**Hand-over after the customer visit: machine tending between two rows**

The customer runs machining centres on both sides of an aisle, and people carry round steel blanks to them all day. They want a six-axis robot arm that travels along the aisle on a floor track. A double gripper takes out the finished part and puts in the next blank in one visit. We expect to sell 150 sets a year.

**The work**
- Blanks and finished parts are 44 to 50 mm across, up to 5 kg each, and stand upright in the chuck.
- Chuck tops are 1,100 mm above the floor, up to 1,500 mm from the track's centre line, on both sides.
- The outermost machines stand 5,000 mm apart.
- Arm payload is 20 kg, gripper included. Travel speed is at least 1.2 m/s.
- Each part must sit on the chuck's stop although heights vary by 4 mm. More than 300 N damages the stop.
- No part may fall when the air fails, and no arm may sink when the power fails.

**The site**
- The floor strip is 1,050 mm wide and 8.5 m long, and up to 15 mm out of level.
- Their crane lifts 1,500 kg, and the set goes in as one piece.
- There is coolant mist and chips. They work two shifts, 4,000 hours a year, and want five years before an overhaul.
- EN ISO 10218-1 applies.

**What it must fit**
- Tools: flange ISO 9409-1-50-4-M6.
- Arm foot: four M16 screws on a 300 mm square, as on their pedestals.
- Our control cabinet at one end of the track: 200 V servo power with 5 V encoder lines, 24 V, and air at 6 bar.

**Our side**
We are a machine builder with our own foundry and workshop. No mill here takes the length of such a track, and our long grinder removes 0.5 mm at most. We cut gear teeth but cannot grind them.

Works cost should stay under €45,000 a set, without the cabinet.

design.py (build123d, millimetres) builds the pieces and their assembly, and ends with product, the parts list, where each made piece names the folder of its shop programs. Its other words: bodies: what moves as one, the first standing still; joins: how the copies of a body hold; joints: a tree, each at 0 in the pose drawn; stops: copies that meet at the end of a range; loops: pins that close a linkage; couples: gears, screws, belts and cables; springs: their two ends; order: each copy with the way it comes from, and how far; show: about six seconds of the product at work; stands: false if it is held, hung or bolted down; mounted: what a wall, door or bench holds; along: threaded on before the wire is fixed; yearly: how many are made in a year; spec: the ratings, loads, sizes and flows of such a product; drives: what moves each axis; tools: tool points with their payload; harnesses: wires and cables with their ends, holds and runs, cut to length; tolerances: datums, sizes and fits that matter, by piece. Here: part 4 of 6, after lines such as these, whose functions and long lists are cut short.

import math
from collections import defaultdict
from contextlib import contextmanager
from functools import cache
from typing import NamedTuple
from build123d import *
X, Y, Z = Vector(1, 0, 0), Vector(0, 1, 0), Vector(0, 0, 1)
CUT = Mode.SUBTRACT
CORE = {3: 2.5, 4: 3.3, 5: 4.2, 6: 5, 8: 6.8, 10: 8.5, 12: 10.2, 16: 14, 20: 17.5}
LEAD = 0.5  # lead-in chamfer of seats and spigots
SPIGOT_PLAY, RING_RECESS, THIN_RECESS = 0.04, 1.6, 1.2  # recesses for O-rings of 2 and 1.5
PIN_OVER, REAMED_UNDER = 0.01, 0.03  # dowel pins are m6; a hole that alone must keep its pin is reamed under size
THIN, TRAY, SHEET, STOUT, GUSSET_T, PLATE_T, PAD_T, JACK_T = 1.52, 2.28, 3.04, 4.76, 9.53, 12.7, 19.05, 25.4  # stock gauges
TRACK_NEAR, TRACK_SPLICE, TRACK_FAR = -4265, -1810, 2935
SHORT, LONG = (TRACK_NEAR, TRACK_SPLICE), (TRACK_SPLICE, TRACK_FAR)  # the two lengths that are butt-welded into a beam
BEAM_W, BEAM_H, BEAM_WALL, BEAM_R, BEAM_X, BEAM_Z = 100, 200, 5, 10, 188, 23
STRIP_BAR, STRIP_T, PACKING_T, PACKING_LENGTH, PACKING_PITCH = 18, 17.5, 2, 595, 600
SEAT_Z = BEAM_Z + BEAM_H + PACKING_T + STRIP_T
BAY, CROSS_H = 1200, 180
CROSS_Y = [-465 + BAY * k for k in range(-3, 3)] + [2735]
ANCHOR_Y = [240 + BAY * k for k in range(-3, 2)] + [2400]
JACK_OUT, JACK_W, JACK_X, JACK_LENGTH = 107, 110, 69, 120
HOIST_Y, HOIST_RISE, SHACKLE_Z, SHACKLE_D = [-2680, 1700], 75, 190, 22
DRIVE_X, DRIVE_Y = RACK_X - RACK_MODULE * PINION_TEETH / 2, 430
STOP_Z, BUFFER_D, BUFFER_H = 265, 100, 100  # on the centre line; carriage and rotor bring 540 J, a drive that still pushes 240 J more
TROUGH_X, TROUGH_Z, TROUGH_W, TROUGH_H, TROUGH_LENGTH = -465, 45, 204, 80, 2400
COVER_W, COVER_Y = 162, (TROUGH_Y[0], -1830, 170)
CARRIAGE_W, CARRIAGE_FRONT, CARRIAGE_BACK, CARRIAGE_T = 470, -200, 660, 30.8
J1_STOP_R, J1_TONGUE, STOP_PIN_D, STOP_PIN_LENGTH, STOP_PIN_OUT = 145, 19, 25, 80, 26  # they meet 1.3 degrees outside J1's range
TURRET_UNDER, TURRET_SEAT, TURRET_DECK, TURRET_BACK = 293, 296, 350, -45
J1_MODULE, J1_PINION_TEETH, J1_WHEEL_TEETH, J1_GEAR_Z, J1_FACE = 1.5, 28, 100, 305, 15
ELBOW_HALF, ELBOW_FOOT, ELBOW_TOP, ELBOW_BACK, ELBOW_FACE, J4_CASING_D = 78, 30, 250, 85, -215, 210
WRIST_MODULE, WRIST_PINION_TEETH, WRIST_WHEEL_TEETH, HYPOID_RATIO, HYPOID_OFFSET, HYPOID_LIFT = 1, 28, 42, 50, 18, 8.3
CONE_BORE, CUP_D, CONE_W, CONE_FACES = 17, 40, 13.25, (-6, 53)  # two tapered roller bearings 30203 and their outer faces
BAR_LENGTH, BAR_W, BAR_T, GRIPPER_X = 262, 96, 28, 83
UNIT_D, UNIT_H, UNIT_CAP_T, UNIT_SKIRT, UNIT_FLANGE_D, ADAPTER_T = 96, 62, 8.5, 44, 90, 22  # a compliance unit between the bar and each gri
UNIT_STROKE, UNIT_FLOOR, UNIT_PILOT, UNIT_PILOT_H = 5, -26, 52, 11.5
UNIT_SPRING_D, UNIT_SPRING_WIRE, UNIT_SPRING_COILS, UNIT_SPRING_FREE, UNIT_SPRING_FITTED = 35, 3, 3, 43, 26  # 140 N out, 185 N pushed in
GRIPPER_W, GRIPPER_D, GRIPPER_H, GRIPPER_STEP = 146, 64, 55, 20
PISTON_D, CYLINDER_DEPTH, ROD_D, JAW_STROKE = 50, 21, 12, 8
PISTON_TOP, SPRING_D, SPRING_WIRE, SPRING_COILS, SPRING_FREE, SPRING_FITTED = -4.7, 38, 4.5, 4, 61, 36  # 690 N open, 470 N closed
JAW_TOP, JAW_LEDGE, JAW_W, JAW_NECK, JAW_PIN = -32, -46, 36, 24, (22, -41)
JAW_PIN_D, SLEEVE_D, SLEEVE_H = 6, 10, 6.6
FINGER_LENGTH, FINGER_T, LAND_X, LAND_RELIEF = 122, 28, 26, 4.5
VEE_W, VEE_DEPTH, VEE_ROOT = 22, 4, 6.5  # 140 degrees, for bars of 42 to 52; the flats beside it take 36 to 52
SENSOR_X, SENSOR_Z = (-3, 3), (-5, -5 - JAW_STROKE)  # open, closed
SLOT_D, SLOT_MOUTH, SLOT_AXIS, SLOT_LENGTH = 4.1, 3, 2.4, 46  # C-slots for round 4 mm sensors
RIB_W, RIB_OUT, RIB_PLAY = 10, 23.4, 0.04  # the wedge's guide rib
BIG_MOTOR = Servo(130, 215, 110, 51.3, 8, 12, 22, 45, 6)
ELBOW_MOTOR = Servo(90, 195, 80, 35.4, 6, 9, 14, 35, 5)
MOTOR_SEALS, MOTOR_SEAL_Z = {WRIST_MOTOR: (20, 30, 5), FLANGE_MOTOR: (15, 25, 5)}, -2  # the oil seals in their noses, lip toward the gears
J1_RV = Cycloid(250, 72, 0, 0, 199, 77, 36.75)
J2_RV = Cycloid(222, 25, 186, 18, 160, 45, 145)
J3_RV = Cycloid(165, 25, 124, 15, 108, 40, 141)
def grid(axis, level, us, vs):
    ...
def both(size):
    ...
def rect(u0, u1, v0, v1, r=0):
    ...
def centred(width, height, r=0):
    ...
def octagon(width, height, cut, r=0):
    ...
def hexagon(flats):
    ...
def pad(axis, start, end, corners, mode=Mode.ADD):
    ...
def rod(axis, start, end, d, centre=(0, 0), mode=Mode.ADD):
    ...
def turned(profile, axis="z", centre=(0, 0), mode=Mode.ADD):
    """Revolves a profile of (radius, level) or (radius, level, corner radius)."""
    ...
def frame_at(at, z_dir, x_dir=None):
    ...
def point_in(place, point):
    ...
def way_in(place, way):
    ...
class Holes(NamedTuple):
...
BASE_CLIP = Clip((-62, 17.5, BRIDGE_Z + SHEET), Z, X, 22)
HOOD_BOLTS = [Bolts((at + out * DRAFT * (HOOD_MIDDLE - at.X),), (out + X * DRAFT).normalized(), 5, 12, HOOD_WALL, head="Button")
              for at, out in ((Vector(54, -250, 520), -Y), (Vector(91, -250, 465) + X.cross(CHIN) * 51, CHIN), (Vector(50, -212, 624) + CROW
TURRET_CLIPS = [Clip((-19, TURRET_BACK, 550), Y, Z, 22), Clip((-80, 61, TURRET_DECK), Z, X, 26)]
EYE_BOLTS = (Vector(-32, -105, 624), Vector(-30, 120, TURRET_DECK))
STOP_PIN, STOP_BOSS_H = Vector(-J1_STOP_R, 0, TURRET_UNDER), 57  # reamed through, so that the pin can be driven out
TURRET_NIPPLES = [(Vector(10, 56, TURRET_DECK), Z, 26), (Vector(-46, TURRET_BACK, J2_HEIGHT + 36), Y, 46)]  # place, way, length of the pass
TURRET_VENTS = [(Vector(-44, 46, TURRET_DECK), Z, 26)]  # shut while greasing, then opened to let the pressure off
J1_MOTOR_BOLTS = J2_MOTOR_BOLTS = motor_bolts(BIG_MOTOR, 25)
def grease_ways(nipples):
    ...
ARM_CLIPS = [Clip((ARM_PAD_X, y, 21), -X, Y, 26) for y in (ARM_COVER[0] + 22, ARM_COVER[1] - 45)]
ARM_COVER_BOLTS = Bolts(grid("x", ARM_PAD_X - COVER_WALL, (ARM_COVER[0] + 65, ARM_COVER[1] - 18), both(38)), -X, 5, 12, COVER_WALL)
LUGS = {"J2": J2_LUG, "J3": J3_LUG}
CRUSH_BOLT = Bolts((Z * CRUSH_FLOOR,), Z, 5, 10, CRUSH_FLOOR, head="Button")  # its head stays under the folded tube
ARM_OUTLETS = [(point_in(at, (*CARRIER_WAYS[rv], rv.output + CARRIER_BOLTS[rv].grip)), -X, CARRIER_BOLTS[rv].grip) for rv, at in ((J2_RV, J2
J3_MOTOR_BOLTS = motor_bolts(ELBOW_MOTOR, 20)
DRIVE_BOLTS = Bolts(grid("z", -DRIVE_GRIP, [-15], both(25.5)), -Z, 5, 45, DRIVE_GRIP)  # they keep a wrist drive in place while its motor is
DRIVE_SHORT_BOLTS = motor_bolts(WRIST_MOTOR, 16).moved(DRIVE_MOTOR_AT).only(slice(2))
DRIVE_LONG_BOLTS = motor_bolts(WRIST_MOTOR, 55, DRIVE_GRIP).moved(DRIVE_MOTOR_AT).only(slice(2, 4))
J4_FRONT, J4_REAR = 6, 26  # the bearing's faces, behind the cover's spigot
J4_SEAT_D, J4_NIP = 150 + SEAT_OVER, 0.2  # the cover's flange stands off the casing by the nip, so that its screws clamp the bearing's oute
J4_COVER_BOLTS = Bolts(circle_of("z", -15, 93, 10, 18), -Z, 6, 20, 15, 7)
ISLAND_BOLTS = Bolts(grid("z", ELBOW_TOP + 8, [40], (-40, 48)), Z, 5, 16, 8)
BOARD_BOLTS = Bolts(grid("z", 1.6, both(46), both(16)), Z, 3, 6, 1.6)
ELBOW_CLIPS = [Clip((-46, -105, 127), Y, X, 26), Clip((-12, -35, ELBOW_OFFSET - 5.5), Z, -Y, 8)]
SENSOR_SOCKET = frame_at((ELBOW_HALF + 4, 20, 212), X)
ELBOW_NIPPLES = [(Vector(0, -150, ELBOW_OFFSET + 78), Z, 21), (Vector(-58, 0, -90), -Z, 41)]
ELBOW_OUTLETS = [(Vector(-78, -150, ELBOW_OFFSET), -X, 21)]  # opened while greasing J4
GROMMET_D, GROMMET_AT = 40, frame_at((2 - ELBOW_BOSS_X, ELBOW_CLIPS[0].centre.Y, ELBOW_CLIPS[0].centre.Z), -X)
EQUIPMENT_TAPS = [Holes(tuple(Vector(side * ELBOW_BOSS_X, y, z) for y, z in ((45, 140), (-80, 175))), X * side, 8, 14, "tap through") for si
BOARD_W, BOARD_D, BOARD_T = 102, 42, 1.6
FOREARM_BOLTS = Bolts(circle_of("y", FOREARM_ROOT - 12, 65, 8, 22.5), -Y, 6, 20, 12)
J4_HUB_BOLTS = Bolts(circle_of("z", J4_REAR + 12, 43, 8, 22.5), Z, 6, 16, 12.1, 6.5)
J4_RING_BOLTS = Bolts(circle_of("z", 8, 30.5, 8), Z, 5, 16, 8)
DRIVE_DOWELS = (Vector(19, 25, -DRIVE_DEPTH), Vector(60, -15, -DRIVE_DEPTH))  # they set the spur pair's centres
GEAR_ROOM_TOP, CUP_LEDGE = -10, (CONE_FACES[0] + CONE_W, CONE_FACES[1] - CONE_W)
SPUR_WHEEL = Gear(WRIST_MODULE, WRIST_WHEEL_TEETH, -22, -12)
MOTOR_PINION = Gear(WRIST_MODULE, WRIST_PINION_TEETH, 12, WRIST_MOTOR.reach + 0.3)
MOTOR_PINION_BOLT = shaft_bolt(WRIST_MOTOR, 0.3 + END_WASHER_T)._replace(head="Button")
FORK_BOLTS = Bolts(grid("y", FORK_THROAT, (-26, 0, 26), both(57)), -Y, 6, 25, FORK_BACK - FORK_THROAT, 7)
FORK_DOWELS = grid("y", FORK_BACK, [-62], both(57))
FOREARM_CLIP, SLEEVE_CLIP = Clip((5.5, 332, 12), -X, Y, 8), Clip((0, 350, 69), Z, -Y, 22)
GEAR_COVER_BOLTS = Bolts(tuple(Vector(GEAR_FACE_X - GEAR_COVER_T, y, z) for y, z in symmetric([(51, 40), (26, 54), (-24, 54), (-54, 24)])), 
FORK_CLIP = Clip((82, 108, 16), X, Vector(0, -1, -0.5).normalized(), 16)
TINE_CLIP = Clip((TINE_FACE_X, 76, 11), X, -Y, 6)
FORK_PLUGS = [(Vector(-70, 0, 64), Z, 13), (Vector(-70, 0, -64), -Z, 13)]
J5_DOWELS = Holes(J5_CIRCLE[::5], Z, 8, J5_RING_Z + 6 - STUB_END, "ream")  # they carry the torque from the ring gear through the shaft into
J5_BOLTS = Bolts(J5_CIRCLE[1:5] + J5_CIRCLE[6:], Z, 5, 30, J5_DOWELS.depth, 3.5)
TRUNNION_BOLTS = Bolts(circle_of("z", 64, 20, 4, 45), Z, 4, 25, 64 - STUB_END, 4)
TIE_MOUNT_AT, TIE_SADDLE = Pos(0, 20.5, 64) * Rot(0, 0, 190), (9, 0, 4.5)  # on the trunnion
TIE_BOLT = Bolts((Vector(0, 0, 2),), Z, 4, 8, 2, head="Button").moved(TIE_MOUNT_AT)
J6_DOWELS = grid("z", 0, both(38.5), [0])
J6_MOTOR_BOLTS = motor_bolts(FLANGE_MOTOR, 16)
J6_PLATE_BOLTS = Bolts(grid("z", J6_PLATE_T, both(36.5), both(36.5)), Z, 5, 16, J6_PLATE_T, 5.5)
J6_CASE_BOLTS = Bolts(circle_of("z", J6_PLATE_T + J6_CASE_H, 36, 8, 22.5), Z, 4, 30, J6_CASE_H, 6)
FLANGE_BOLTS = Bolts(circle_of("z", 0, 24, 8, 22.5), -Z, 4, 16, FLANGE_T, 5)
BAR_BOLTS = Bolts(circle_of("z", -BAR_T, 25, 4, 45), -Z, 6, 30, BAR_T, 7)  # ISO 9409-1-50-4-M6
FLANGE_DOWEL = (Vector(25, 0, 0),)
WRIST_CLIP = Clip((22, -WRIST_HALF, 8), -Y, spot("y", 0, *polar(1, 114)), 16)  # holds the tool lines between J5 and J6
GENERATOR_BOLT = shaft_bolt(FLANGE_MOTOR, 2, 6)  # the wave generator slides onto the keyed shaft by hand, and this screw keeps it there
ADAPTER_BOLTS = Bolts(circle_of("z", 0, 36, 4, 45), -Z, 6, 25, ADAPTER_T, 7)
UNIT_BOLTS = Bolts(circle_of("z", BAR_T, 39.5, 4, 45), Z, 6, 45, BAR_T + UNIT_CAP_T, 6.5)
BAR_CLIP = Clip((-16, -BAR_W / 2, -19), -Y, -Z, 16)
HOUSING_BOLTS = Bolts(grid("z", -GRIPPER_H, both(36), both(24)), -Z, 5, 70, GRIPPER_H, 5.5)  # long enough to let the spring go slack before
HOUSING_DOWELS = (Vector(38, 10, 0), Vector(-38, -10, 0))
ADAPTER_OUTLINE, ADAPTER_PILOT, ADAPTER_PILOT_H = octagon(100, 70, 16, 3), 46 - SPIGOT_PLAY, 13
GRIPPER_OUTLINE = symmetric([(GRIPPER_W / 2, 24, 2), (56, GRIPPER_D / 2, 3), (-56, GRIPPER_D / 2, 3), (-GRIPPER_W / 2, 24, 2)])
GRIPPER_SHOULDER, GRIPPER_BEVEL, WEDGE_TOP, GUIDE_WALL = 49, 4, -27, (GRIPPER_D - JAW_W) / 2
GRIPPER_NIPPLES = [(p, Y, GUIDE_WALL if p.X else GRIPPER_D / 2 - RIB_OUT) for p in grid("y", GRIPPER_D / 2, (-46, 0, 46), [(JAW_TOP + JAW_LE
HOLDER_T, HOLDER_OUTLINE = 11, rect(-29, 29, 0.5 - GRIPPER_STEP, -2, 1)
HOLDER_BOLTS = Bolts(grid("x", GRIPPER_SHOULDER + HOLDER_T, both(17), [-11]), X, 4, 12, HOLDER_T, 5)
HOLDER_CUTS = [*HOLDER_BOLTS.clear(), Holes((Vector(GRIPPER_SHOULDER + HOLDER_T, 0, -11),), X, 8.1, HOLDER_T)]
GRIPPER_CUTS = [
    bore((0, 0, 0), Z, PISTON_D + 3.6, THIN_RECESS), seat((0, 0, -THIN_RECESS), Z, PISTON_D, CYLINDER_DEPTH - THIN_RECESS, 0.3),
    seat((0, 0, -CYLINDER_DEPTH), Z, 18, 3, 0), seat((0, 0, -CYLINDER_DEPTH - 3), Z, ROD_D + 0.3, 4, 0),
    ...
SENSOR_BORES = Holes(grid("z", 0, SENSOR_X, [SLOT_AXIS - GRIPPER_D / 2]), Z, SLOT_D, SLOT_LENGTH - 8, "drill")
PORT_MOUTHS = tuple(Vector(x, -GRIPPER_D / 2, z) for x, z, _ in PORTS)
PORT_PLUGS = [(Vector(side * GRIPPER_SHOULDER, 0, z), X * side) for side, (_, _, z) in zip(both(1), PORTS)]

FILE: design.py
GRIPPER_DRILLINGS = [
    Holes(grid("y", -GRIPPER_D / 2, both(43), [-24]), -Y, 11, 4, "flat"), Holes(grid("y", 4 - GRIPPER_D / 2, both(43), [-24]), -Y, 5.5, GRIPPER_D - 4),  # side mounting holes
    Holes(grid("y", GRIPPER_D / 2, both(JAW_PIN[0]), [JAW_PIN[1]]), Y, JAW_PIN_D + 0.6, GUIDE_WALL),  # the jaw pins go in here
    Holes(grid("y", -GRIPPER_D / 2, both(JAW_PIN[0]), [JAW_PIN[1]]), -Y, 4.2, GUIDE_WALL),  # and are punched out from here
    Holes(PORT_MOUTHS, -Y, 5, 6, "tap"), Holes(PORT_MOUTHS, -Y, 3, GRIPPER_D / 2 + 2, "drill"),
    *(cut for at, out in PORT_PLUGS for cut in (Holes((at,), out, 4, 5, "tap"), Holes((at,), out, CORE[4], GRIPPER_SHOULDER - PISTON_D / 2 + 0.2))),
    *grease_ways(GRIPPER_NIPPLES), *HOLDER_BOLTS.tapped(), *HOLDER_BOLTS.moved(HALF_TURN).tapped()]


@cache
def make_gripper_housing():
    with BuildPart() as housing:
        pad("z", -GRIPPER_H, 0, GRIPPER_OUTLINE)
        pad("x", *both(GRIPPER_W / 2), octagon(GRIPPER_D, 2 * GRIPPER_H, GRIPPER_BEVEL), Mode.INTERSECT)
        pad("x", *both(GRIPPER_W / 2), rect(*both(JAW_W / 2), JAW_LEDGE, JAW_TOP), CUT)  # T-slot
        machine([*GRIPPER_CUTS, *GRIPPER_DRILLINGS, SENSOR_BORES])
    return housing.part


@cache
def make_sensor_holder():
    """For a round M8 proximity switch; empty, as this tool has its sensors in the slots."""
    with BuildPart() as holder:
        pad("x", GRIPPER_SHOULDER, GRIPPER_SHOULDER + HOLDER_T, HOLDER_OUTLINE)
        machine(HOLDER_CUTS)
    return holder.part


# The wedge's ground rib runs in slots of both walls and takes all side force, also when one finger touches first; piston and rod float on their seals.
PISTON_R, WEDGE_H = (PISTON_D - 0.24) / 2, 20
PISTON_PROFILE = [(0, WEDGE_TOP), (5.5, WEDGE_TOP), (5.97, WEDGE_TOP + 1), (5.97, -13), (13, -13), (13, -9), (PISTON_R - LEAD, -9), (PISTON_R, -8.7), (PISTON_R, -5),
                  (PISTON_R - LEAD, PISTON_TOP), (14, PISTON_TOP), (14, -2.7), (13.5, -2.2), (0, -2.2)]
PISTON_GROOVE = (PISTON_D / 2 - 1.25, -7.9, -5.9)  # radius, from, to
WEDGE_BOLT = Bolts((Vector(0, 0, WEDGE_TOP - WEDGE_H),), -Z, 5, 20, WEDGE_H, 7.5)


@cache
def make_gripper_spring():
    return make_ring(SPRING_D - 2 * SPRING_WIRE, SPRING_D, SPRING_FITTED)


@cache
def make_piston():
    with BuildPart() as piston:
        turned(PISTON_PROFILE)
        turned(rect(PISTON_GROOVE[0], PISTON_D / 2, *PISTON_GROOVE[1:]), mode=CUT)
        machine(WEDGE_BOLT.tapped())
    return piston.part


# A compliance unit (z = 0 on the bar) lets its gripper give way along the tool's axis as the work meets a chuck's stop. It has the gripper's piston and seals.
# Its spring holds the flange out; air on the left port locks it there, and air on the right one draws it in. Both ports are left open, so it floats on the spring.
UNIT_PISTON_AT = Pos(0, 0, UNIT_FLOOR + CYLINDER_DEPTH - JAW_STROKE)
UNIT_FLANGE_TOP = UNIT_PISTON_AT.position.Z + WEDGE_TOP
UNIT_ROOF, UNIT_SPRING_Z = UNIT_FLANGE_TOP + UNIT_STROKE, UNIT_PISTON_AT.position.Z + PISTON_TOP
UNIT_SKIRT_BORE, UNIT_SEAL_D, UNIT_WAY_D = UNIT_FLANGE_D + 0.6, 65.1, 2.5
GUIDE_PINS, GUIDE_D, GUIDE_LENGTH, GUIDE_SEAT, BUSH_D, BUSH_LENGTH = grid("z", 0, both(36), [0]), 10, 36, 15, 12, 20
GUIDE_UNDER, BUSH_OVER = 0.02, 0.03  # an ISO 3547 bush takes an f7 shaft; its bore once it is pressed in
GUIDE_SEAT_D = 9.94  # the flange holds the pins by a press fit
UNIT_PORTS = grid("y", 3 - UNIT_D / 2, both(7), [-24])
UNIT_CAP_BOLTS = Bolts(grid("z", 0, [0], both(40)), Z, 4, 10, UNIT_CAP_T, 4.5)  # they keep the unit shut while it is off the bar
ROD_BOLT = Bolts((Vector(0, 0, ADAPTER_PILOT_H + 0.5 - UNIT_H),), -Z, 5, 12, UNIT_H + UNIT_FLANGE_TOP - ADAPTER_PILOT_H - 0.5, 3, "Button")
UNIT_CAP_PROFILE = [(0, -UNIT_CAP_T), (UNIT_D / 2 - LEAD, -UNIT_CAP_T), (UNIT_D / 2, LEAD - UNIT_CAP_T), (UNIT_D / 2, -LEAD), (UNIT_D / 2 - LEAD, 0), ((UNIT_PILOT - SPIGOT_PLAY) / 2, 0),
                    ((UNIT_PILOT - SPIGOT_PLAY) / 2, UNIT_PILOT_H - LEAD), (UNIT_PILOT / 2 - LEAD, UNIT_PILOT_H), (0, UNIT_PILOT_H)]
UNIT_CAP_CUTS = [bore((0, 0, -UNIT_CAP_T), -Z, UNIT_SPRING_D + 1, UNIT_SPRING_Z + UNIT_SPRING_FITTED + UNIT_CAP_T), *UNIT_CAP_BOLTS.clear(), *UNIT_BOLTS.clear(BAR_T)]
UNIT_HOUSING_PROFILE = [(0, -UNIT_SKIRT), (UNIT_D / 2 - LEAD, -UNIT_SKIRT), (UNIT_D / 2, LEAD - UNIT_SKIRT), (UNIT_D / 2, -UNIT_CAP_T - LEAD), (UNIT_D / 2 - LEAD, -UNIT_CAP_T), (0, -UNIT_CAP_T)]
UNIT_HOUSING_CUTS = [
    bore((0, 0, -UNIT_CAP_T), Z, UNIT_SEAL_D, THIN_RECESS), seat((0, 0, -UNIT_CAP_T - THIN_RECESS), Z, PISTON_D, -UNIT_FLOOR - UNIT_CAP_T - THIN_RECESS, 0.3),
    seat((0, 0, UNIT_FLOOR), Z, 18, 3, 0), Holes((Vector(0, 0, UNIT_FLOOR - 3),), Z, ROD_D + 0.3, UNIT_FLOOR - UNIT_ROOF - 3), *UNIT_CAP_BOLTS.tapped(), *UNIT_BOLTS.tapped(),
    Holes((Vector(UNIT_PORTS[0].X, -28, -UNIT_CAP_T - THIN_RECESS),), Z, UNIT_WAY_D, 15.5, "drill"),  # from the left port up over the piston
    bore((0, 0, -UNIT_SKIRT), -Z, UNIT_SKIRT_BORE, UNIT_SKIRT + UNIT_ROOF), Holes(tuple(p + Z * UNIT_ROOF for p in GUIDE_PINS), -Z, BUSH_D, BUSH_LENGTH + 2, "seat"),
    Pocket("y", -1, -UNIT_D / 2, rect(-26, 26, -31, -17, 6), 3), Holes(UNIT_PORTS, -Y, 5, 5.3, "tap"),
    *(Holes((port,), -Y, 3, depth, "drill") for port, depth in zip(UNIT_PORTS, (17.5, 22)))]
UNIT_FLANGE_PROFILE = [(0, -UNIT_H), (UNIT_FLANGE_D / 2 - 1, -UNIT_H), (UNIT_FLANGE_D / 2, 1 - UNIT_H), (UNIT_FLANGE_D / 2, UNIT_FLANGE_TOP - LEAD), (UNIT_FLANGE_D / 2 - LEAD, UNIT_FLANGE_TOP), (0, UNIT_FLANGE_TOP)]

UNIT_FLANGE_CUTS = [seat((0, 0, -UNIT_H), -Z, ADAPTER_PILOT + SPIGOT_PLAY, ADAPTER_PILOT_H + 0.5), bore(ROD_BOLT.points[0], -Z, 11, ROD_BOLT.sink), *ROD_BOLT.clear(ROD_BOLT.sink),
                    *ADAPTER_BOLTS.moved(Pos(0, 0, -UNIT_H - ADAPTER_T)).tapped(), Holes(tuple(p + Z * UNIT_FLANGE_TOP for p in GUIDE_PINS), Z, GUIDE_SEAT_D, GUIDE_SEAT + 1, "seat")]


@cache
def make_compliance_cap():
    with BuildPart() as cap:
        turned(UNIT_CAP_PROFILE)
        machine(UNIT_CAP_CUTS)
    return cap.part


@cache
def make_compliance_housing():
    with BuildPart() as housing:
        turned(UNIT_HOUSING_PROFILE)
        machine(UNIT_HOUSING_CUTS)
    return housing.part


@cache
def make_compliance_flange():
    with BuildPart() as flange:
        turned(UNIT_FLANGE_PROFILE)
        machine(UNIT_FLANGE_CUTS)
    return flange.part


@cache
def make_compliance_spring():
    return make_ring(UNIT_SPRING_D - 2 * UNIT_SPRING_WIRE, UNIT_SPRING_D, UNIT_SPRING_FITTED)


def wedge_slot(side):
    """A 45 degree slot that draws a jaw's pin inward as the wedge goes down."""
    low, way = Vector(side * JAW_PIN[0], JAW_PIN[1]), Vector(-side, 1).normalized()
    r = JAW_PIN_D / 2
    high, across, past = low + Vector(-side, 1) * JAW_STROKE, Z.cross(way) * (r + 0.07), way * (r + 0.3)
    return [(p.X, p.Y, r) for p in (low - past - across, high + past - across, high + past + across, low - past + across)]


WEDGE_W, WEDGE_T = 56, 14
WEDGE_OUTLINE = rect(*both(WEDGE_W / 2), WEDGE_TOP - WEDGE_H, WEDGE_TOP, 2)
WEDGE_CUTS = [*(Pocket("y", 1, WEDGE_T / 2, wedge_slot(side), WEDGE_T) for side in both(1)), *WEDGE_BOLT.clear()]


@cache
def make_wedge():
    with BuildPart() as wedge:
        pad("y", *both(WEDGE_T / 2), WEDGE_OUTLINE)
        pad("z", WEDGE_TOP - WEDGE_H, WEDGE_TOP, centred(RIB_W - RIB_PLAY, 2 * RIB_OUT))
        machine(WEDGE_CUTS)
    return wedge.part


JAW_PLAY, JAW_ENDS, JAW_FOOT = 0.04, (15, 72), -GRIPPER_H - 1
JAW_OUTLINE = rect(*JAW_ENDS, *both(JAW_W / 2 - JAW_PLAY), 1)
FINGER_BOLTS = Bolts(grid("z", JAW_FOOT - 38, (50, 64), [0]), -Z, 6, 45, 38, 8)  # from below, in the channel of the finger's back
FINGER_SEATS = Holes(FINGER_BOLTS.below(FINGER_BOLTS.grip), Z, SLEEVE_D, SLEEVE_H / 2 + 0.2, "seat", 0.3)  # for the centring sleeves
JAW_CUTS = [*(Pocket("z", -1, JAW_FOOT, rect(5, 82, y - 10, y + 10, 7), JAW_LEDGE + JAW_PLAY - JAW_FOOT) for y in both(JAW_NECK / 2 + 9.8)),
            Pocket("z", 1, JAW_TOP - JAW_PLAY, rect(4, 41, *both(WEDGE_T / 2 + 0.2), 5), JAW_TOP - JAW_FOOT), *FINGER_BOLTS.tapped(), FINGER_SEATS._replace(out=-Z),
            Holes((Vector(JAW_PIN[0], JAW_W / 2, JAW_PIN[1]),), Y, JAW_PIN_D - REAMED_UNDER / 2, JAW_W, "ream")]


@cache
def make_jaw():
    with BuildPart() as jaw:
        pad("z", JAW_FOOT, JAW_TOP - JAW_PLAY, JAW_OUTLINE)
        machine(JAW_CUTS)
    return jaw.part


FINGER_TIP = JAW_FOOT - FINGER_LENGTH
FINGER_OUTLINE = [(x, JAW_FOOT - drop, r) for x, drop, r in (
    (36, 0, 0), (34, 59, 6.5), (LAND_X, 60, 0), (LAND_X, 71, 0), (LAND_X + LAND_RELIEF, 76, 6.5), (LAND_X + LAND_RELIEF, 106, 6.5), (LAND_X, 111, 0), (LAND_X, FINGER_LENGTH, 0),
    (51, FINGER_LENGTH, 0), (JAW_ENDS[1], 32, 0), (JAW_ENDS[1], 0, 0))]
FINGER_CUTS = [Pocket("x", 1, JAW_ENDS[1], rect(-7, 7, FINGER_TIP - 10, JAW_FOOT - 32, 6.5), 29), *FINGER_BOLTS.clear(), FINGER_SEATS]
VEE_ENDS = (FINGER_TIP, JAW_FOOT - 54)


@cache
def make_finger():
    with BuildPart() as finger:
        pad("y", *both(FINGER_T / 2), FINGER_OUTLINE)
        pad("z", *VEE_ENDS, [(LAND_X, -VEE_W / 2), (LAND_X + VEE_DEPTH, 0, VEE_ROOT), (LAND_X, VEE_W / 2)], CUT)
        machine(FINGER_CUTS)
    return finger.part


ELBOW_MOUTH = (18, 0, 16)
FITTINGS = [[at * frame_at(mouth, -Y, Vector(side, 0, 1.8 if side * mouth.X > 0 else 0.25)) for mouth in PORT_MOUTHS] for side, at in zip(both(1), GRIPPERS)]


@cache
def make_air_elbow():
    with BuildPart() as elbow:
        rod("z", -4, 0, 5)
        pad("z", 0, 5, hexagon(8))
        rod("z", 5, ELBOW_MOUTH[2], 8)
        rod("x", -5, ELBOW_MOUTH[0], 10.5, ELBOW_MOUTH[1:])
        rod("z", -4, ELBOW_MOUTH[2], 2.5, mode=CUT)
        rod("x", -2, ELBOW_MOUTH[0], 4, ELBOW_MOUTH[1:], CUT)
    return elbow.part


SENSOR_AXIS, GRUB_Z, GRUB_LENGTH = SLOT_AXIS - 0.06, -15, 4  # its grub screw stands on the slot's floor and lifts it against the lips


@cache
def make_jaw_sensor():
    with BuildPart() as sensor:
        rod("z", -20, 0, 4, (0, SENSOR_AXIS))
        pad("z", -20, 0, rect(-1.4, 1.4, 0, SENSOR_AXIS))
        pad("z", -6, 0, rect(-1.4, 1.4, -4, 0))
        rod("y", 0, SLOT_AXIS + 2, 2, (0, GRUB_Z), CUT)
    return sensor.part


# ================================================================ copies, in the order of assembly
# Screws and nuts on what moves are set with threadlocker, plugs with thread sealant. Faces of the grease rooms that have
# no O-ring get flange sealant, and the hypoid sets are shimmed to their contact pattern. None of these is drawn
PLACES, BODIES, JOINS, STEPS = defaultdict(list), {"frame": []}, [], [[]]


def copies(name, places, body):
    """Places copies of a piece on a body and gives their names."""
    names = []
    for place in places if isinstance(places, list) else [places]:
        PLACES[name].append(place)
        names.append(f"{name}-{len(PLACES[name])}")
    BODIES.setdefault(body, []).extend(names)
    return names


def step(names, way=None, travel=0):
    STEPS[-1].append({"put": names, "from": way, "travel": travel} if travel else {"put": names})
    return names


def put(name, places, body, way=None, travel=0):
    return step(copies(name, places, body), way, travel)


def join(how, firsts, seconds):
    JOINS.extend([a, b, how] for a in firsts for b in seconds)


def screw(bolts, places, body, travel=0):
    moved = [bolts.moved(place) for place in (places if isinstance(places, list) else [places])]
    seats = [frame_at(p, m.out) for m in moved for p in m.below(m.sink)]
    return put(f"{bolts.head} screw M{bolts.size}x{bolts.length}", seats, body, moved[0].out, travel or bolts.length + bolts.sink + 1)


def nuts(bolts, places, body):
    moved = [bolts.moved(place) for place in (places if isinstance(places, list) else [places])]
    put(f"Nut M{bolts.size}", [frame_at(p, -m.out) for m in moved for p in m.below(m.grip)], body, -moved[0].out, bolts.length - bolts.grip + 2)


def washers(name, bolts, thickness, places, body):
    moved = [bolts.moved(place) for place in places]
    put(name, [frame_at(p, m.out) for m in moved for p in m.below(thickness)], body, moved[0].out, 10)


def screw_from_the_side(bolts, place, body):
    """Screws on a circle round a neck: each comes in along its radius."""
    middle = sum(bolts.points, Vector()) / len(bolts.points)
    for p in bolts.points:
        screw(bolts._replace(points=(p,)), place, body)
        STEPS[-1][-1] = {"put": STEPS[-1][-1]["put"], "path": [way_in(place, bolts.out * (bolts.length + 2)), way_in(place, p - middle) * 1.5]}


@contextmanager
def built_aside(name, way, travel):
    STEPS.append([])
    yield
    steps = STEPS.pop()
    STEPS[-1] += [{"group": name, "steps": steps}, {"put": ["@" + name], "from": way, "travel": travel}]


def clip_on(clip, place, body, *way_out):
    """Screws a P-clip on and gives the hold that it makes."""
    name, = copies(f"Cable clip {clip.d}", place * clip.place, body)
    STEPS[-1].append({"put": [name], "path": [way_in(place, clip.out * 10), *way_out]})
    screw(clip.bolts, place, body)
    return {"by": name, "at": point_in(place, clip.centre), "along": way_in(place, clip.along)}


def chain_links(numbers, body):
    return [name for k in numbers for name in copies("Divided chain link" if k % 2 else "Chain link", LINKS[k], body)]


def grease_points(nipples, outlets, place, body):
    for name, ways in (("Grease nipple", nipples), ("Outlet plug", outlets)):
        for at, out, _ in ways:
            put(name, place * frame_at(at, out), body, out, 10)


def servo(kind, size, place, body, rotor_body, clocked=0):
    """Case, encoder and rotor of one motor."""
    return copies(f"{kind} motor", place, body) + copies(f"Encoder {size}", place, body) + copies(f"Rotor {size}", place * Rot(0, 0, clocked), rotor_body)


def bearing(name, place, outer_body, inner_body, way, travel):
    return step(copies(f"{name} outer ring", place, outer_body) + copies(f"{name} inner ring", place, inner_body), way, travel)


# ---- frame, MAG welded and then painted
SIDES, SPANS = {-1: "chain side", 1: "rack side"}, {"Short": SHORT, "Long": LONG}
HOISTS = {side: [at * Pos(0, 0, HOIST_RISE) for at in beside_beams(HOIST_Y, side)] for side in SIDES}


def weld_to_beam(side, names, ys):
    for name, y in zip(names, ys):
        join("weld", [name], [f"{'Short' if y < TRACK_SPLICE else 'Long'} {SIDES[side]} beam-1"])


for side, hand in SIDES.items():
    jacks, anchors = beside_beams(CROSS_Y, side), beside_beams(ANCHOR_Y, side)
    join("weld", *(put(f"{size} {hand} beam", Pos(side * BEAM_X, 0, BEAM_Z + BEAM_H / 2), "frame", Y, 30) for size in SPANS))
    for y, way in ((TRACK_NEAR, -Y), (TRACK_FAR, Y)):
        weld_to_beam(side, put("Beam cap", frame_at((side * BEAM_X, y, BEAM_Z + BEAM_H / 2), way, X * -way.Y), "frame", way, 30), [y])
    jack_pads = put("Jack pad", [at * Pos(0, 0, BEAM_Z + BEAM_R) for at in jacks], "frame", X * side, 30)
    weld_to_beam(side, jack_pads, CROSS_Y)
    for y in (-JACK_W / 2, JACK_W / 2 + GUSSET_T):
        gussets = put("Jack gusset", [at * Pos(0, y, 0) * Plane.XZ.location for at in jacks], "frame", X * side, 120)
        weld_to_beam(side, gussets, CROSS_Y)
        JOINS.extend([*pair, "weld"] for pair in zip(gussets, jack_pads))
    weld_to_beam(side, put("Anchor pad", [at * Plane.YZ.location for at in anchors + HOISTS[side]], "frame", X * side, 30), ANCHOR_Y + HOIST_Y)
cross_members = put("Cross member", [Pos(0, y, BEAM_Z + CROSS_H / 2) for y in CROSS_Y], "frame", Z, 240)
PACKING_Y = range(TRACK_NEAR + PACKING_PITCH // 2, TRACK_FAR, PACKING_PITCH)
for side, hand in SIDES.items():
    packings = put("Packing", [Pos(side * BEAM_X, y, BEAM_Z + BEAM_H + PACKING_T / 2) for y in PACKING_Y], "frame", Z, 30)
    weld_to_beam(side, packings, PACKING_Y)
    strips = [put(f"{size} {hand} rail strip", Pos(side * BEAM_X, 0, SEAT_Z), "frame", Z, 30) for size in SPANS]
    join("weld", *strips)
    for packing, y in zip(packings, PACKING_Y):
        join("weld", [packing], strips[y > TRACK_SPLICE])
stop_blocks = put("Stop block", STOPS, "frame", Z, 130)
for side, hand in SIDES.items():
    weld_to_beam(side, cross_members, CROSS_Y)
    weld_to_beam(side, stop_blocks, (TRACK_NEAR, TRACK_FAR))
    JOINS.extend([block, f"{size} {hand} rail strip-1", "weld"] for block, size in zip(stop_blocks, SPANS))
for side in both(1):
    jacks, anchors = beside_beams(CROSS_Y, side), beside_beams(ANCHOR_Y, side)
    put("Jack nut", [at * Pos(JACK_X, 0, BEAM_Z + BEAM_R + JACK_T) for at in jacks], "frame", Z, 80)
    put("Jack screw", [at * Pos(JACK_X, 0, JACK_LENGTH) for at in jacks], "frame", Z, 130)
    for at in anchors:
        with built_aside(f"anchor bracket {len(PLACES['Anchor foot']) + 1}", X * side, 12):
            foot = put("Anchor foot", at * Pos(PAD_T, 0, 0), "frame")
            upright = put("Anchor upright", at * Pos(PAD_T, 0, 0) * Plane.YZ.location, "frame", Z, 30)
            join("weld", foot, upright)
            join("weld", put("Anchor rib", at * Pos(PAD_T, GUSSET_T / 2, 0) * Plane.XZ.location, "frame", Z, 130), foot + upright)
    screw(ANCHOR_BOLTS, anchors, "frame")
    put("Lifting lug", [at * Pos(PAD_T, 0, 0) * Plane.YZ.location for at in HOISTS[side]], "frame", X * side, 30)
    screw(ANCHOR_BOLTS, HOISTS[side], "frame")


# ---- rails, racks and trough
def dowel_to_strip(name, places):
    for copy, at in zip(put(name, places, "frame", Z, 40), places):
        join("press", [copy], [f"{'Short' if at.position.Y < TRACK_SPLICE else 'Long'} rack side rail strip-1"])


dowel_to_strip("Dowel 6x16", [Pos(p - Z * 12) for p in RAIL_DOWELS])
put("Rail", RAILS, "frame", Z, 30)
screw(RAIL_BOLTS, RAILS, "frame")
put("Runner block", BLOCKS, "carriage", Y, TRACK_FAR - CARRIAGE_FRONT)
for at in RACKS:
    put("Rack", at, "frame", Z, 30)
screw(RACK_BOLTS, RACKS, "frame")
dowel_to_strip("Dowel 6x32", [at * Pos(p - Z * 10) for at in RACKS for p in RACK_DOWELS])
put("Switch flag", FLAGS, "frame", Z, 50)
screw(FLAG_BOLTS, FLAGS, "frame")
for at in STOPS:
    put("Buffer", at * frame_at((0, STOP_Z, 0), -Z), "frame", way_in(at, -Z), 30)
put("Trough bracket", BRACKETS, "frame", -X, 30)
screw(BRACKET_BOLTS, Pos(), "frame")
put("Trough", TROUGHS[::2], "frame", Z, 100)
with built_aside("middle trough", Z, 100):
    put("Trough", TROUGHS[1], "frame")
    step(copies("Chain fixed end", CHAIN_CLAMPS[0], "frame") + chain_links(range(HEEL.stop, len(LINKS)), "frame") + copies("Chain lower heel", Pos(), "frame"), Z, 100)
    screw(CHAIN_FIXED_BOLTS, Pos(), "frame")
    nuts(CHAIN_FIXED_BOLTS, Pos(), "frame")
    put("Chain clamp", CHAIN_CLAMPS[0], "frame", -Y, 60)
put("Long trough cover", Pos(TROUGH_X, COVER_Y[0], TROUGH_Z + TROUGH_H - TRAY), "frame", Z, 100)
put("Short trough cover", Pos(TROUGH_X, COVER_Y[1], TROUGH_Z + TROUGH_H - TRAY), "frame", Z, 100)
screw(TROUGH_BOLTS, [at * Pos(0, 0, lift) for at, lift in zip(TROUGHS, (TRAY, TRAY, 0))], "frame")
nuts(TROUGH_BOLTS, TROUGHS, "frame")
washers("Earth lock washer", FRAME_EARTH_BOLT, FRAME_EARTH_BOLT.grip, [Pos()], "frame")
frame_earth_screw, = screw(FRAME_EARTH_BOLT, Pos(), "frame")

# ---- carriage
with built_aside("carriage plate", Z, 100):
    carriage_plate = put("Carriage plate", CARRIAGE, "carriage")
    with built_aside("riser", Z, 30):  # MAG welded from inside; the corner seams are dressed flush
        riser_floor = put("Riser plate", CARRIAGE * Rot(180, 0, 0), "carriage")
        riser_walls = []
        for at in (CARRIAGE * Rot(0, 0, 90 * k) for k in range(4)):
            riser_walls += put("Riser wall", at * Plane.XZ.offset(RISER_INSIDE / 2).location, "carriage", way_in(at, -Y), 30)
        join("weld", riser_walls, riser_floor + put("Riser plate", ARM, "carriage", Z, 30))
        JOINS.extend([*pair, "weld"] for pair in zip(riser_walls, riser_walls[1:] + riser_walls[:1]))
    screw(RISER_BOLTS, CARRIAGE, "carriage")
    put("Pinion guard", CARRIAGE * GUARD_AT, "carriage", -Z, 30)
    screw(GUARD_BOLTS, CARRIAGE, "carriage")
    put("Limit switch", CARRIAGE * SWITCH_AT, "carriage", -Z, 30)
    screw(SWITCH_BOLTS, CARRIAGE * SWITCH_AT, "carriage")
    put("Striker", [CARRIAGE * at for at in STRIKERS], "carriage", -Z, 30)
    screw(STRIKER_BOLTS, [CARRIAGE * at for at in STRIKERS], "carriage")
    join("press", put("Dowel 6x16", [CARRIAGE * Pos(p - Z * 7) for p in BLOCK_DOWELS], "carriage", -Z, 20), carriage_plate)
    step(copies("Felt pinion axle", CARRIAGE * FELT_AT, "carriage") + copies("Felt pinion", CARRIAGE * FELT_AT, "felt pinion"), -Z, 60)
    put("Pinion nut", CARRIAGE * FELT_AT, "carriage", Z, 25)
screw(BLOCK_BOLTS, BLOCKS, "carriage")
GEARBOX = CARRIAGE * GEARBOX_AT
TRACK_MOTOR = GEARBOX * TRACK_MOTOR_AT
with built_aside("track drive", Z, 130):
    step(copies("Track gearbox", GEARBOX, "carriage") + copies("Track gearbox output", GEARBOX, "track pinion") + copies("Track gearbox input", TRACK_MOTOR, "track rotor"))
    put("Drive plate", CARRIAGE * Pos(DRIVE_X, DRIVE_Y), "carriage", -Z, 110)
    screw(GEARBOX_BOLTS, GEARBOX, "carriage")
    put("Track pinion", GEARBOX * Pos(0, 0, PINION_Z), "track pinion", -Z, 40)
    put("Pinion washer", GEARBOX * Pos(0, 0, PINION_Z + PINION_FACE), "track pinion", -Z, 10)
    screw(PINION_BOLT, GEARBOX, "track pinion")
    track_motor = step(servo("Shoulder", "130", TRACK_MOTOR, "carriage", "track rotor"), Z, 60)
    screw(TRACK_MOTOR_BOLTS, TRACK_MOTOR, "carriage")
washers("Washer M10", DRIVE_PLATE_BOLTS, 2, [CARRIAGE * Pos(DRIVE_X, DRIVE_Y)], "carriage")
screw(DRIVE_PLATE_BOLTS, CARRIAGE * Pos(DRIVE_X, DRIVE_Y), "carriage")
grease_holds = [clip_on(clip, CARRIAGE, "carriage") for clip in GREASE_CLIPS]
switch_hold = clip_on(SWITCH_CLIP, CARRIAGE, "carriage")
put("Tow post", CARRIAGE * POST_AT, "carriage", Z, 30)
screw(POST_FOOT_BOLTS, CARRIAGE, "carriage")
put("Tow arm", CARRIAGE * TOW_AT, "carriage", Z, 60)
screw(TOW_BOLTS, CARRIAGE, "carriage")
upper_links = chain_links(range(HEEL.start), "carriage")
step(copies("Chain tow end", CHAIN_CLAMPS[1], "carriage") + upper_links + copies("Chain upper heel", Pos(), "carriage"), Z, 60)
screw(CHAIN_TOW_BOLTS, Pos(), "carriage")
nuts(CHAIN_TOW_BOLTS, Pos(), "carriage")
put("Chain clamp", CHAIN_CLAMPS[1], "carriage", -Y, 60)
put("Pump bracket", CARRIAGE * PUMP_BRACKET_AT, "carriage", Z, 30)
screw(PUMP_FOOT_BOLTS, CARRIAGE, "carriage")
put("Junction box", CARRIAGE, "carriage", -Y, 20)
screw(JUNCTION_BOLTS, CARRIAGE, "carriage")
put("Grease pump", CARRIAGE, "carriage", Y, 20)
screw(PUMP_BOLTS, CARRIAGE, "carriage")

# ---- base and turret
J1_REDUCER, J1_MOTOR, J2_REDUCER, J2_MOTOR = ARM * J1_RV_AT, ARM * J1_MOTOR_AT, ARM * J2_RV_AT, ARM * J2_MOTOR_AT
with built_aside("base and turret", Z, 50):
    step(copies("J1 reducer case", J1_REDUCER, "turret") + copies("J1 reducer carrier", J1_REDUCER, "carriage") + copies("J1 sun sleeve", ARM * Pos(0, 0, J1_GEAR_Z), "J1 centre gear"))
    with built_aside("centre gear", Z, 20):
        centre_gear = put("J1 centre gear", ARM * Pos(0, 0, J1_GEAR_Z), "J1 centre gear")
        join("press", put("Dowel 5x16", [ARM * Pos(p + Z * (J1_GEAR_Z - SUN_DOWEL_OUT)) for p in SUN_DOWELS], "J1 centre gear", -Z, 20), centre_gear)
    screw(CENTRE_GEAR_BOLTS, ARM * Pos(0, 0, J1_GEAR_Z), "J1 centre gear")
    turret = put("Turret", ARM, "turret", Z, 50)
    screw(CASE_BOLTS[J1_RV], J1_REDUCER, "turret")
    join("press", put("J1 stop pin", ARM * Pos(STOP_PIN - Z * STOP_PIN_OUT), "turret", -Z, 135), turret)
    with built_aside("base", -Z, 30):
        base = put("Base", ARM, "carriage")
        join("press", put("J1 lip seal", ARM * Pos(0, 0, BASE_SEAT - 9), "carriage", Z, 20), base)
        join("press", put("Dowel 10x40", [ARM * Pos(p - Z * 20) for p in BASE_DOWELS.points], "carriage", Z, 80), base)
        put("J1 stop", ARM * J1_STOP_AT, "carriage", Z, 60)
        screw(J1_STOP_BOLTS, ARM * J1_STOP_AT, "carriage")
        put("Drain plug", ARM * frame_at(J1_DRAIN, J1_DRAIN_WAY), "carriage", J1_DRAIN_WAY, 20)
    screw(CARRIER_BOLTS[J1_RV], J1_REDUCER, "carriage")
    cable_pipe = put("Cable pipe", ARM * Pos(0, 0, TURRET_DECK), "turret", Z, 160)
    pipe_liner = put("Pipe liner", ARM * Pos(0, 0, TURRET_DECK), "turret", Z, 170)
    join("press", cable_pipe, turret)
    join("press", pipe_liner, cable_pipe)
    pipe_boot = put("Pipe boot", ARM * Pos(0, 0, TURRET_DECK), "turret", Z, 20)
    join("press", pipe_boot, pipe_liner)
    join("crimp", put("Boot clamp", ARM * Pos(0, 0, TURRET_DECK + 4), "turret", Z, BOOT_H), pipe_boot)
screw(FOOT_BOLTS, ARM, "carriage")
PANEL_FACE = ARM * PANEL_AT

with built_aside("connector panel", -X, 130):
    panel = put("Connector panel", PANEL_FACE, "carriage")
    bridge = put("Cable bridge", ARM * Pos(0, 0, BRIDGE_Z), "carriage", X, 20)
    join("press", put("Clinch nut", ARM * frame_at(Vector(BASE_CLIP.at) - Z * SHEET, -Z), "carriage", -Z, 10), bridge)
    screw(BRIDGE_BOLTS, PANEL_FACE, "carriage")
    nuts(BRIDGE_BOLTS, PANEL_FACE, "carriage")
    base_hold = clip_on(BASE_CLIP, ARM, "carriage")
    main_socket = put("Main socket", PANEL_FACE * Pos(MAIN_SOCKET), "carriage", -X, 20)
    screw(SOCKET_BOLTS, PANEL_FACE, "carriage")
    nuts(SOCKET_BOLTS, PANEL_FACE, "carriage")
    user_socket = put("User socket", PANEL_FACE * Pos(USER_SOCKET), "carriage", -X, 20)
    put("Panel nut M20", PANEL_FACE * Pos(*USER_SOCKET, SHEET), "carriage", X, 20)
    put("Air union", PANEL_FACE * Pos(AIR_UNION), "carriage", -X, 25)
    put("Panel nut M16", PANEL_FACE * Pos(*AIR_UNION, SHEET), "carriage", X, 20)
    put("Battery box", PANEL_FACE * Pos(BATTERY_BOX), "carriage", -X, 20)
    screw(BATTERY_BOLTS, PANEL_FACE, "carriage")
    put("Earth lock washer", PANEL_FACE * Pos(EARTH_BOLT.points[0]), "carriage", -X, 10)
    earth_screw, = screw(EARTH_BOLT, PANEL_FACE, "carriage")
    put("Nut M6", PANEL_FACE * Pos(*EARTH_STUD, SHEET), "carriage", X, 15)
screw(PANEL_BOLTS, ARM, "carriage")
put("Main plug", PANEL_FACE * Pos(MAIN_SOCKET), "carriage", -X, 30)
put("User plug", PANEL_FACE * Pos(USER_SOCKET), "carriage", -X, 30)
turret_holds = [clip_on(clip, ARM, "turret") for clip in TURRET_CLIPS]
put("Eye bolt", [ARM * Pos(p) * Rot(0, 0, 90) for p in EYE_BOLTS], "turret", Z, 20)
grease_points(TURRET_NIPPLES, TURRET_VENTS, ARM, "turret")
put("Motor O-ring 110", J1_MOTOR * Pos(0, 0, RING_RECESS / 2), "turret", Z, 10)
with built_aside("J1 motor", Z, 70):
    j1_motor = step(servo("Turret", "130", J1_MOTOR, "turret", "J1 rotor", 180 / J1_PINION_TEETH))
    put("J1 pinion", J1_MOTOR * Rot(0, 0, 180 / J1_PINION_TEETH), "J1 rotor", -Z, 50)
    put("J1 pinion washer", J1_MOTOR * Pos(0, 0, J1_PINION.end), "J1 rotor", -Z, 10)
    screw(shaft_bolt(BIG_MOTOR, 2.3), J1_MOTOR, "J1 rotor")
screw(J1_MOTOR_BOLTS, J1_MOTOR, "turret")

# ---- shoulder and upper arm
put("J2 reducer O-ring", J2_REDUCER * Pos(0, 0, -RING_RECESS / 2), "turret", -X, 20)
step(copies("J2 reducer case", J2_REDUCER, "turret") + copies("J2 reducer carrier", UPPER * J2_OUTPUT_AT, "upper arm"), -X, 40)
screw(CASE_BOLTS[J2_RV], J2_REDUCER, "turret")
put("Motor O-ring 110", J2_MOTOR * Pos(0, 0, RING_RECESS / 2), "turret", X, 130)
with built_aside("J2 motor", X, 230):
    j2_motor = step(servo("Shoulder", "130", J2_MOTOR, "turret", "J2 rotor"))
    put("J2 input gear", J2_MOTOR, "J2 rotor", -X, 50)
    screw(shaft_bolt(BIG_MOTOR, INPUT_GRIP, 60), J2_MOTOR, "J2 rotor")
screw(J2_MOTOR_BOLTS, J2_MOTOR, "turret")
with built_aside("upper arm", -X, 40):
    put("Upper arm", UPPER, "upper arm")
    for joint, lug in LUGS.items():
        for at in (UPPER * flank for flank in lug.flanks):
            crush_tube = put(f"{joint} crush tube", at, "upper arm", way_in(at, Z), 10)
            screw(CRUSH_BOLT, at, "upper arm", lug.tube_length + 10)
            join("press", put("Bumper", at * Pos(0, 0, lug.tube_length), "upper arm", way_in(at, Z), 15), crush_tube)
    grease_points([], ARM_OUTLETS, UPPER, "upper arm")
screw(CARRIER_BOLTS[J2_RV], UPPER * J2_OUTPUT_AT, "upper arm")
arm_holds = [clip_on(clip, UPPER, "upper arm") for clip in ARM_CLIPS]


def wrist_drive(joint, at, body, motor_turn):
    """Hypoid pinion, spur pair and motor in their housing."""
    ahead, shaft, rotor, motor_at = way_in(at, Z), f"{joint} pinion", f"{joint} rotor", at * DRIVE_MOTOR_AT * Rot(0, 0, motor_turn)
    half_tooth = 180 / WRIST_PINION_TEETH
    with built_aside(f"{joint} pinion housing", -ahead, 100):
        housing = put("Drive housing", at, body)
        join("press", put("Dowel 5x16", [at * Pos(p - Z * 8) for p in DRIVE_DOWELS], body, -ahead, 20), housing)
        put("Drive O-ring", at * Pos(0, 0, RING_RECESS / 2), body, ahead, 65)
        bearing("Pinion bearing", at * Pos(0, 0, CUP_LEDGE[1]), body, shaft, ahead, 25)
        put(f"{joint} hypoid pinion", at, shaft, ahead, 90)
        put("Inner spacer", at, shaft, -ahead, 75)
        bearing("Pinion bearing", at * Pos(0, 0, CONE_FACES[0]), body, shaft, -ahead, 40)
        put("Pinion key", at, shaft, way_in(at, X), 4)
        STEPS[-1][-1] = {"put": STEPS[-1][-1]["put"], "path": [way_in(at, X * 4), ahead * -30]}
        put("Spur wheel", at, shaft, -ahead, 30)
        put("Pinion nut", at * Pos(0, 0, SPUR_WHEEL.start - 5), shaft, -ahead, 15)
    put("Motor plate", at, body, -ahead, 20)
    screw(DRIVE_BOLTS, at, body)
    put("Motor O-ring 50", motor_at * Pos(0, 0, THIN_RECESS / 2), body, -ahead, 10)
    with built_aside(f"{joint} motor", -ahead, 40):
        motor = servo("Wrist", "60", motor_at, body, rotor, half_tooth)
        step(motor + copies("Motor oil seal", motor_at * Pos(0, 0, MOTOR_SEAL_Z), body))
        put("Motor pinion", motor_at * Rot(0, 0, half_tooth), rotor, ahead, 30)
        put("Motor pinion washer", motor_at * Pos(0, 0, MOTOR_PINION.end), rotor, ahead, 10)
        screw(MOTOR_PINION_BOLT, motor_at, rotor)
    screw(DRIVE_SHORT_BOLTS, at, body)
    screw(DRIVE_LONG_BOLTS, at, body)
    return motor, motor_at


# ---- elbow
J3_REDUCER, J3_MOTOR, J4 = ELBOW * J3_RV_AT, ELBOW * J3_MOTOR_AT, ELBOW * J4_AT
with built_aside("elbow", X, 30):
    elbow = put("Elbow housing", ELBOW, "elbow")
    put("J3 reducer O-ring", J3_REDUCER * Pos(0, 0, -RING_RECESS / 2), "elbow", -X, 20)
    step(copies("J3 reducer case", J3_REDUCER, "elbow") + copies("J3 reducer carrier", UPPER * J3_OUTPUT_AT, "upper arm"), -X, 30)
    screw(CASE_BOLTS[J3_RV], J3_REDUCER, "elbow")
    for taps in EQUIPMENT_TAPS:
        put("Screw plug", [ELBOW * frame_at(p, taps.out) for p in taps.points], "elbow", taps.out, 15)
    elbow_holds = [clip_on(clip, ELBOW, "elbow", lift, Y * 220) for clip, lift in zip(ELBOW_CLIPS, ((30, 0, 55), (12, 0, 15)))]
screw(CARRIER_BOLTS[J3_RV], UPPER * J3_OUTPUT_AT, "upper arm")
grease_points(ELBOW_NIPPLES, ELBOW_OUTLETS, ELBOW, "elbow")
put("Motor O-ring 80", J3_MOTOR * Pos(0, 0, RING_RECESS / 2), "elbow", X, 130)
with built_aside("J3 motor", X, 220):
    j3_motor = step(servo("Elbow", "90", J3_MOTOR, "elbow", "J3 rotor"))
    put("J3 input gear", J3_MOTOR, "J3 rotor", -X, 40)
    screw(shaft_bolt(ELBOW_MOTOR, INPUT_GRIP, 60), J3_MOTOR, "J3 rotor")
screw(J3_MOTOR_BOLTS, J3_MOTOR, "elbow")
join("press", put("J4 rear lip seal", J4 * Pos(0, 0, 98) * Rot(180, 0, 0), "elbow", -Y, 110), elbow)
with built_aside("J4 shaft", -Y, 130):
    j4_cover = put("J4 bearing cover", J4, "elbow")
    join("press", put("J4 front lip seal", J4 * Pos(0, 0, -13), "elbow", Y, 20), j4_cover)
    put("J4 cover O-ring", J4 * Pos(0, 0, RING_RECESS / 2 - J4_NIP), "elbow", Y, 10)
    put("J4 shaft", J4, "forearm", -Y, 45)
    bearing("J4 bearing", J4 * Pos(0, 0, J4_FRONT), "elbow", "forearm", Y, 30)
    put("J4 hub", J4, "forearm", Y, 20)
    screw(J4_HUB_BOLTS, J4, "forearm")
    put("J4 ring gear", J4 * Pos(0, 0, J4_RING_Z), "forearm", Y, 70)
    screw(J4_RING_BOLTS, J4 * Pos(0, 0, J4_RING_Z), "forearm")
screw(J4_COVER_BOLTS, J4, "elbow")
j4_motor, J4_MOTOR = wrist_drive("J4", ELBOW * J4_DRIVE_AT, "elbow", 90)
put("Sensor socket", ELBOW * SENSOR_SOCKET, "elbow", X, 20)
put("Panel nut M16", ELBOW * SENSOR_SOCKET * Pos(0, 0, -12), "elbow")
STEPS[-1][-1]["path"] = [X * -50, Z * -45, Y * 90]
put("Sensor plug", ELBOW * SENSOR_SOCKET, "elbow", X, 20)
join("glue", put("Elbow membrane", ELBOW * Pos(0, 0, ELBOW_TOP), "elbow", Z, 10), elbow)  # the lines are threaded through it before their housings go on
put("Valve island", ELBOW, "elbow", Z, 20)
screw(ISLAND_BOLTS, ELBOW, "elbow")
put("Standoff", [ELBOW * BOARD_AT * Pos(p) for p in BOARD_BOLTS.below(BOARD_T)], "elbow", Z, 10)
put("Valve board", ELBOW * BOARD_AT, "elbow", Z, 20)
screw(BOARD_BOLTS, ELBOW * BOARD_AT, "elbow")

# ---- forearm and wrist
J5, TRUNNION, J6 = WRIST * J5_AT, WRIST * TRUNNION_AT, WRIST * J6_AT
forearm = put("Forearm", WRIST, "forearm", -Y, 20)
screw_from_the_side(FOREARM_BOLTS, WRIST, "forearm")
forearm_hold, sleeve_hold = clip_on(FOREARM_CLIP, WRIST, "forearm"), clip_on(SLEEVE_CLIP, WRIST, "forearm")
join("press", put("Dowel 6x16", [WRIST * frame_at(p - Y * 8, Y) for p in FORK_DOWELS], "forearm", -Y, 20), forearm)
with built_aside("fork", -Y, 180):
    fork = put("Wrist fork", WRIST, "forearm")
    join("press", put("J5 lip seal", J5 * Pos(0, 0, 47.5), "forearm", -X, 50), fork)
    bearing("J5 bearing", J5 * Pos(0, 0, 53), "forearm", "wrist", -X, 45)
    bearing("J5 bearing", TRUNNION * Pos(0, 0, 53), "forearm", "wrist", X, 30)
    wrist_housing = put("Wrist housing", WRIST, "wrist", -Y, 120)
    put("J5 shaft", J5, "wrist", -X, 55)
    put("J5 ring gear", J5, "wrist", -X, 40)
    screw(J5_BOLTS, J5, "wrist")  # with the screws tight, the reamer is run through shaft and housing in one go
    join("press", put("Dowel 8x32", [J5 * Pos(p - Z * 33) for p in J5_DOWELS.points], "wrist", -X, 60), wrist_housing)
    put("J5 shim", TRUNNION * Pos(0, 0, 60), "wrist", X, 30)
    put("J5 trunnion", TRUNNION, "wrist", X, 30)
    screw(TRUNNION_BOLTS, TRUNNION, "wrist")
    tie_mount, = put("Tie mount", TRUNNION * TIE_MOUNT_AT, "wrist", X, 20)
    screw(TIE_BOLT, TRUNNION, "wrist")
    j5_motor, J5_MOTOR = wrist_drive("J5", WRIST * J5_DRIVE_AT, "forearm", 180)
screw(FORK_BOLTS, WRIST, "forearm")
put("Gear cover", WRIST, "forearm", -X, 20)
screw(GEAR_COVER_BOLTS, WRIST, "forearm")
for at, out, _ in FORK_PLUGS:
    put("Screw plug", WRIST * frame_at(at, out), "forearm", out, 15)
fork_hold, tine_hold = clip_on(FORK_CLIP, WRIST, "forearm"), clip_on(TINE_CLIP, WRIST, "forearm")
join("press", put("Dowel 5x16", [J6 * Pos(p - Z * 8) for p in J6_DOWELS], "wrist", -Z, 20), wrist_housing)
with built_aside("J6 drive", -Z, 120):
    put("J6 plate", J6, "wrist")
    step(copies("J6 reducer case", J6, "wrist") + copies("J6 flexspline", J6, "flange"), -Z, 30)
    screw(J6_CASE_BOLTS, J6, "wrist")
    with built_aside("J6 motor", Z, 40):
        j6_motor = servo("Flange", "60 short", J6, "wrist", "J6 rotor")
        step(j6_motor + copies("Flange motor oil seal", J6 * Pos(0, 0, MOTOR_SEAL_Z), "wrist"))
        put("J6 wave generator", J6, "J6 rotor", -Z, 30)
        screw(GENERATOR_BOLT, J6, "J6 rotor")
    screw(J6_MOTOR_BOLTS, J6, "wrist")
screw(J6_PLATE_BOLTS, J6, "wrist")
tool_flange = put("Tool flange", TOOL, "flange", -Z, 20)
screw(FLANGE_BOLTS, TOOL, "flange")
join("press", put("Dowel 6x16", TOOL * Pos(FLANGE_DOWEL[0] - Z * 8), "flange", -Z, 20), tool_flange)

# ---- tool
HANDS, air_elbows, gripper_pistons, unit_stops = ("left", "right"), [], [], []
with built_aside("gripper bar", -Z, 20):
    put("Gripper bar", TOOL, "flange")
    for hand, at in zip(HANDS, UNITS):
        floating, piston_at = f"{hand} gripper", at * UNIT_PISTON_AT
        with built_aside(f"{hand} compliance unit", -Z, 20):
            housing = put("Compliance housing", at, "flange")
            join("press", put("Guide bush", [at * Pos(p + Z * UNIT_ROOF) for p in GUIDE_PINS], "flange", -Z, 35), housing)
            join("press", put("Rod seal", at * Pos(0, 0, UNIT_FLOOR - 3), "flange", Z, 30), housing)
            with built_aside(f"{hand} compliance piston", Z, 35):
                piston = put("Piston", piston_at, floating)
                put("Piston O-ring", piston_at * Pos(0, 0, sum(PISTON_GROOVE[1:]) / 2), floating, Z, 10)
            with built_aside(f"{hand} compliance flange", -Z, 30):
                unit_flange = put("Compliance flange", at, floating)
                join("press", put("Guide pin", [at * Pos(p + Z * (UNIT_FLANGE_TOP - GUIDE_SEAT)) for p in GUIDE_PINS], floating, Z, 20), unit_flange)
            screw(ROD_BOLT, at, floating, 30)
            put("Compliance spring", at * Pos(0, 0, UNIT_SPRING_Z), "flange", Z, 15)
            put("Compliance O-ring", at * Pos(0, 0, -UNIT_CAP_T - THIN_RECESS / 2), "flange", Z, 30)
            put("Compliance cap", at, "flange", Z, 25)
            screw(UNIT_CAP_BOLTS, at, "flange")
            put("Air elbow", [at * frame_at(port, -Y, Vector(port.X, 0, 1)) for port in UNIT_PORTS], "flange", -Y, 10)
        screw(UNIT_BOLTS, at, "flange")
        unit_stops += [{"joint": f"{hand} compliance", "at": stroke, "between": moving + housing} for stroke, moving in ((0, piston), (UNIT_STROKE, unit_flange))]
screw(BAR_BOLTS, TOOL, "flange")
wrist_hold, bar_hold = clip_on(WRIST_CLIP, WRIST, "wrist"), clip_on(BAR_CLIP, TOOL, "flange")
for hand, at, fittings in zip(HANDS, GRIPPERS, FITTINGS):
    floating = f"{hand} gripper"
    put("Gripper adapter", at, floating, -Z, 20)
    screw(ADAPTER_BOLTS, at, floating)
    with built_aside(f"{hand} gripper", -Z, 20):
        housing = put("Gripper housing", at, floating)
        join("press", put("Rod seal", at * Pos(0, 0, -CYLINDER_DEPTH - 3), floating, Z, 30), housing)
        with built_aside(f"{hand} piston", Z, 35):
            piston = put("Piston", at, f"{hand} piston")
            gripper_pistons += piston
            join("glue", put("Piston magnet", at * Pos(0, 0, -12), f"{hand} piston", -Z, 20), piston)
            put("Piston O-ring", at * Pos(0, 0, sum(PISTON_GROOVE[1:]) / 2), f"{hand} piston", Z, 10)
        put("Wedge", at, f"{hand} piston", -Z, 35)
        screw(WEDGE_BOLT, at, f"{hand} piston")
        for number, jaw_at in enumerate((at, at * HALF_TURN), 1):
            body = f"{hand} jaw {number}"
            jaw = put("Jaw", jaw_at, body, way_in(jaw_at, X), 65)
            join("press", put("Jaw pin", jaw_at * frame_at((JAW_PIN[0], -16, JAW_PIN[1]), Y), body, Y, 55), jaw)
            put("Centring sleeve", [jaw_at * Pos(p - Z * SLEEVE_H / 2) for p in FINGER_SEATS.points], body, -Z, 10)
            put("Finger", jaw_at, body, -Z, 10)
            screw(FINGER_BOLTS, jaw_at, body, 140)
        for mouth, out in PORT_PLUGS:
            put("Port plug", at * frame_at(mouth, out), floating, out, 10)
        for side_at in (at, at * HALF_TURN):
            put("Sensor holder", side_at, floating, way_in(side_at, X), 30)
            screw(HOLDER_BOLTS, side_at, floating)
        grease_points(GRIPPER_NIPPLES, [], at, floating)
        join("press", put("Dowel 5x16", [at * Pos(p - Z * 8) for p in HOUSING_DOWELS], floating, Z, 20), housing)
        put("Gripper spring", at * Pos(0, 0, PISTON_TOP), floating, Z, 15)
        air_elbows += put("Air elbow", fittings, floating, -Y, 10)
        sensors = [at * Pos(x, -GRIPPER_D / 2, z) for x, z in zip(SENSOR_X, SENSOR_Z)]
        put("Jaw sensor", sensors, floating, Z, 40)
        put("Sensor grub screw", [sensor * frame_at((0, SLOT_AXIS + SLOT_D / 2 - 0.13 - GRUB_LENGTH, GRUB_Z), -Y) for sensor in sensors], floating, -Y, 10)
        put("Cap O-ring", at * Pos(0, 0, -THIN_RECESS / 2), floating, Z, 10)
    screw(HOUSING_BOLTS, at, floating)
LAST_BEFORE_WIRING = STEPS[0][-1]["put"][-1]

# ---- covers, once the harness lies
put("Motor hood", ARM, "turret", X, 230)
for bolts in HOOD_BOLTS:
    screw(bolts, ARM, "turret")
put("Arm cable cover", UPPER, "upper arm", -X, 45)

screw(ARM_COVER_BOLTS, UPPER, "upper arm", 57)
join("press", put("Elbow grommet", ELBOW * GROMMET_AT, "elbow", -X, 15), elbow)
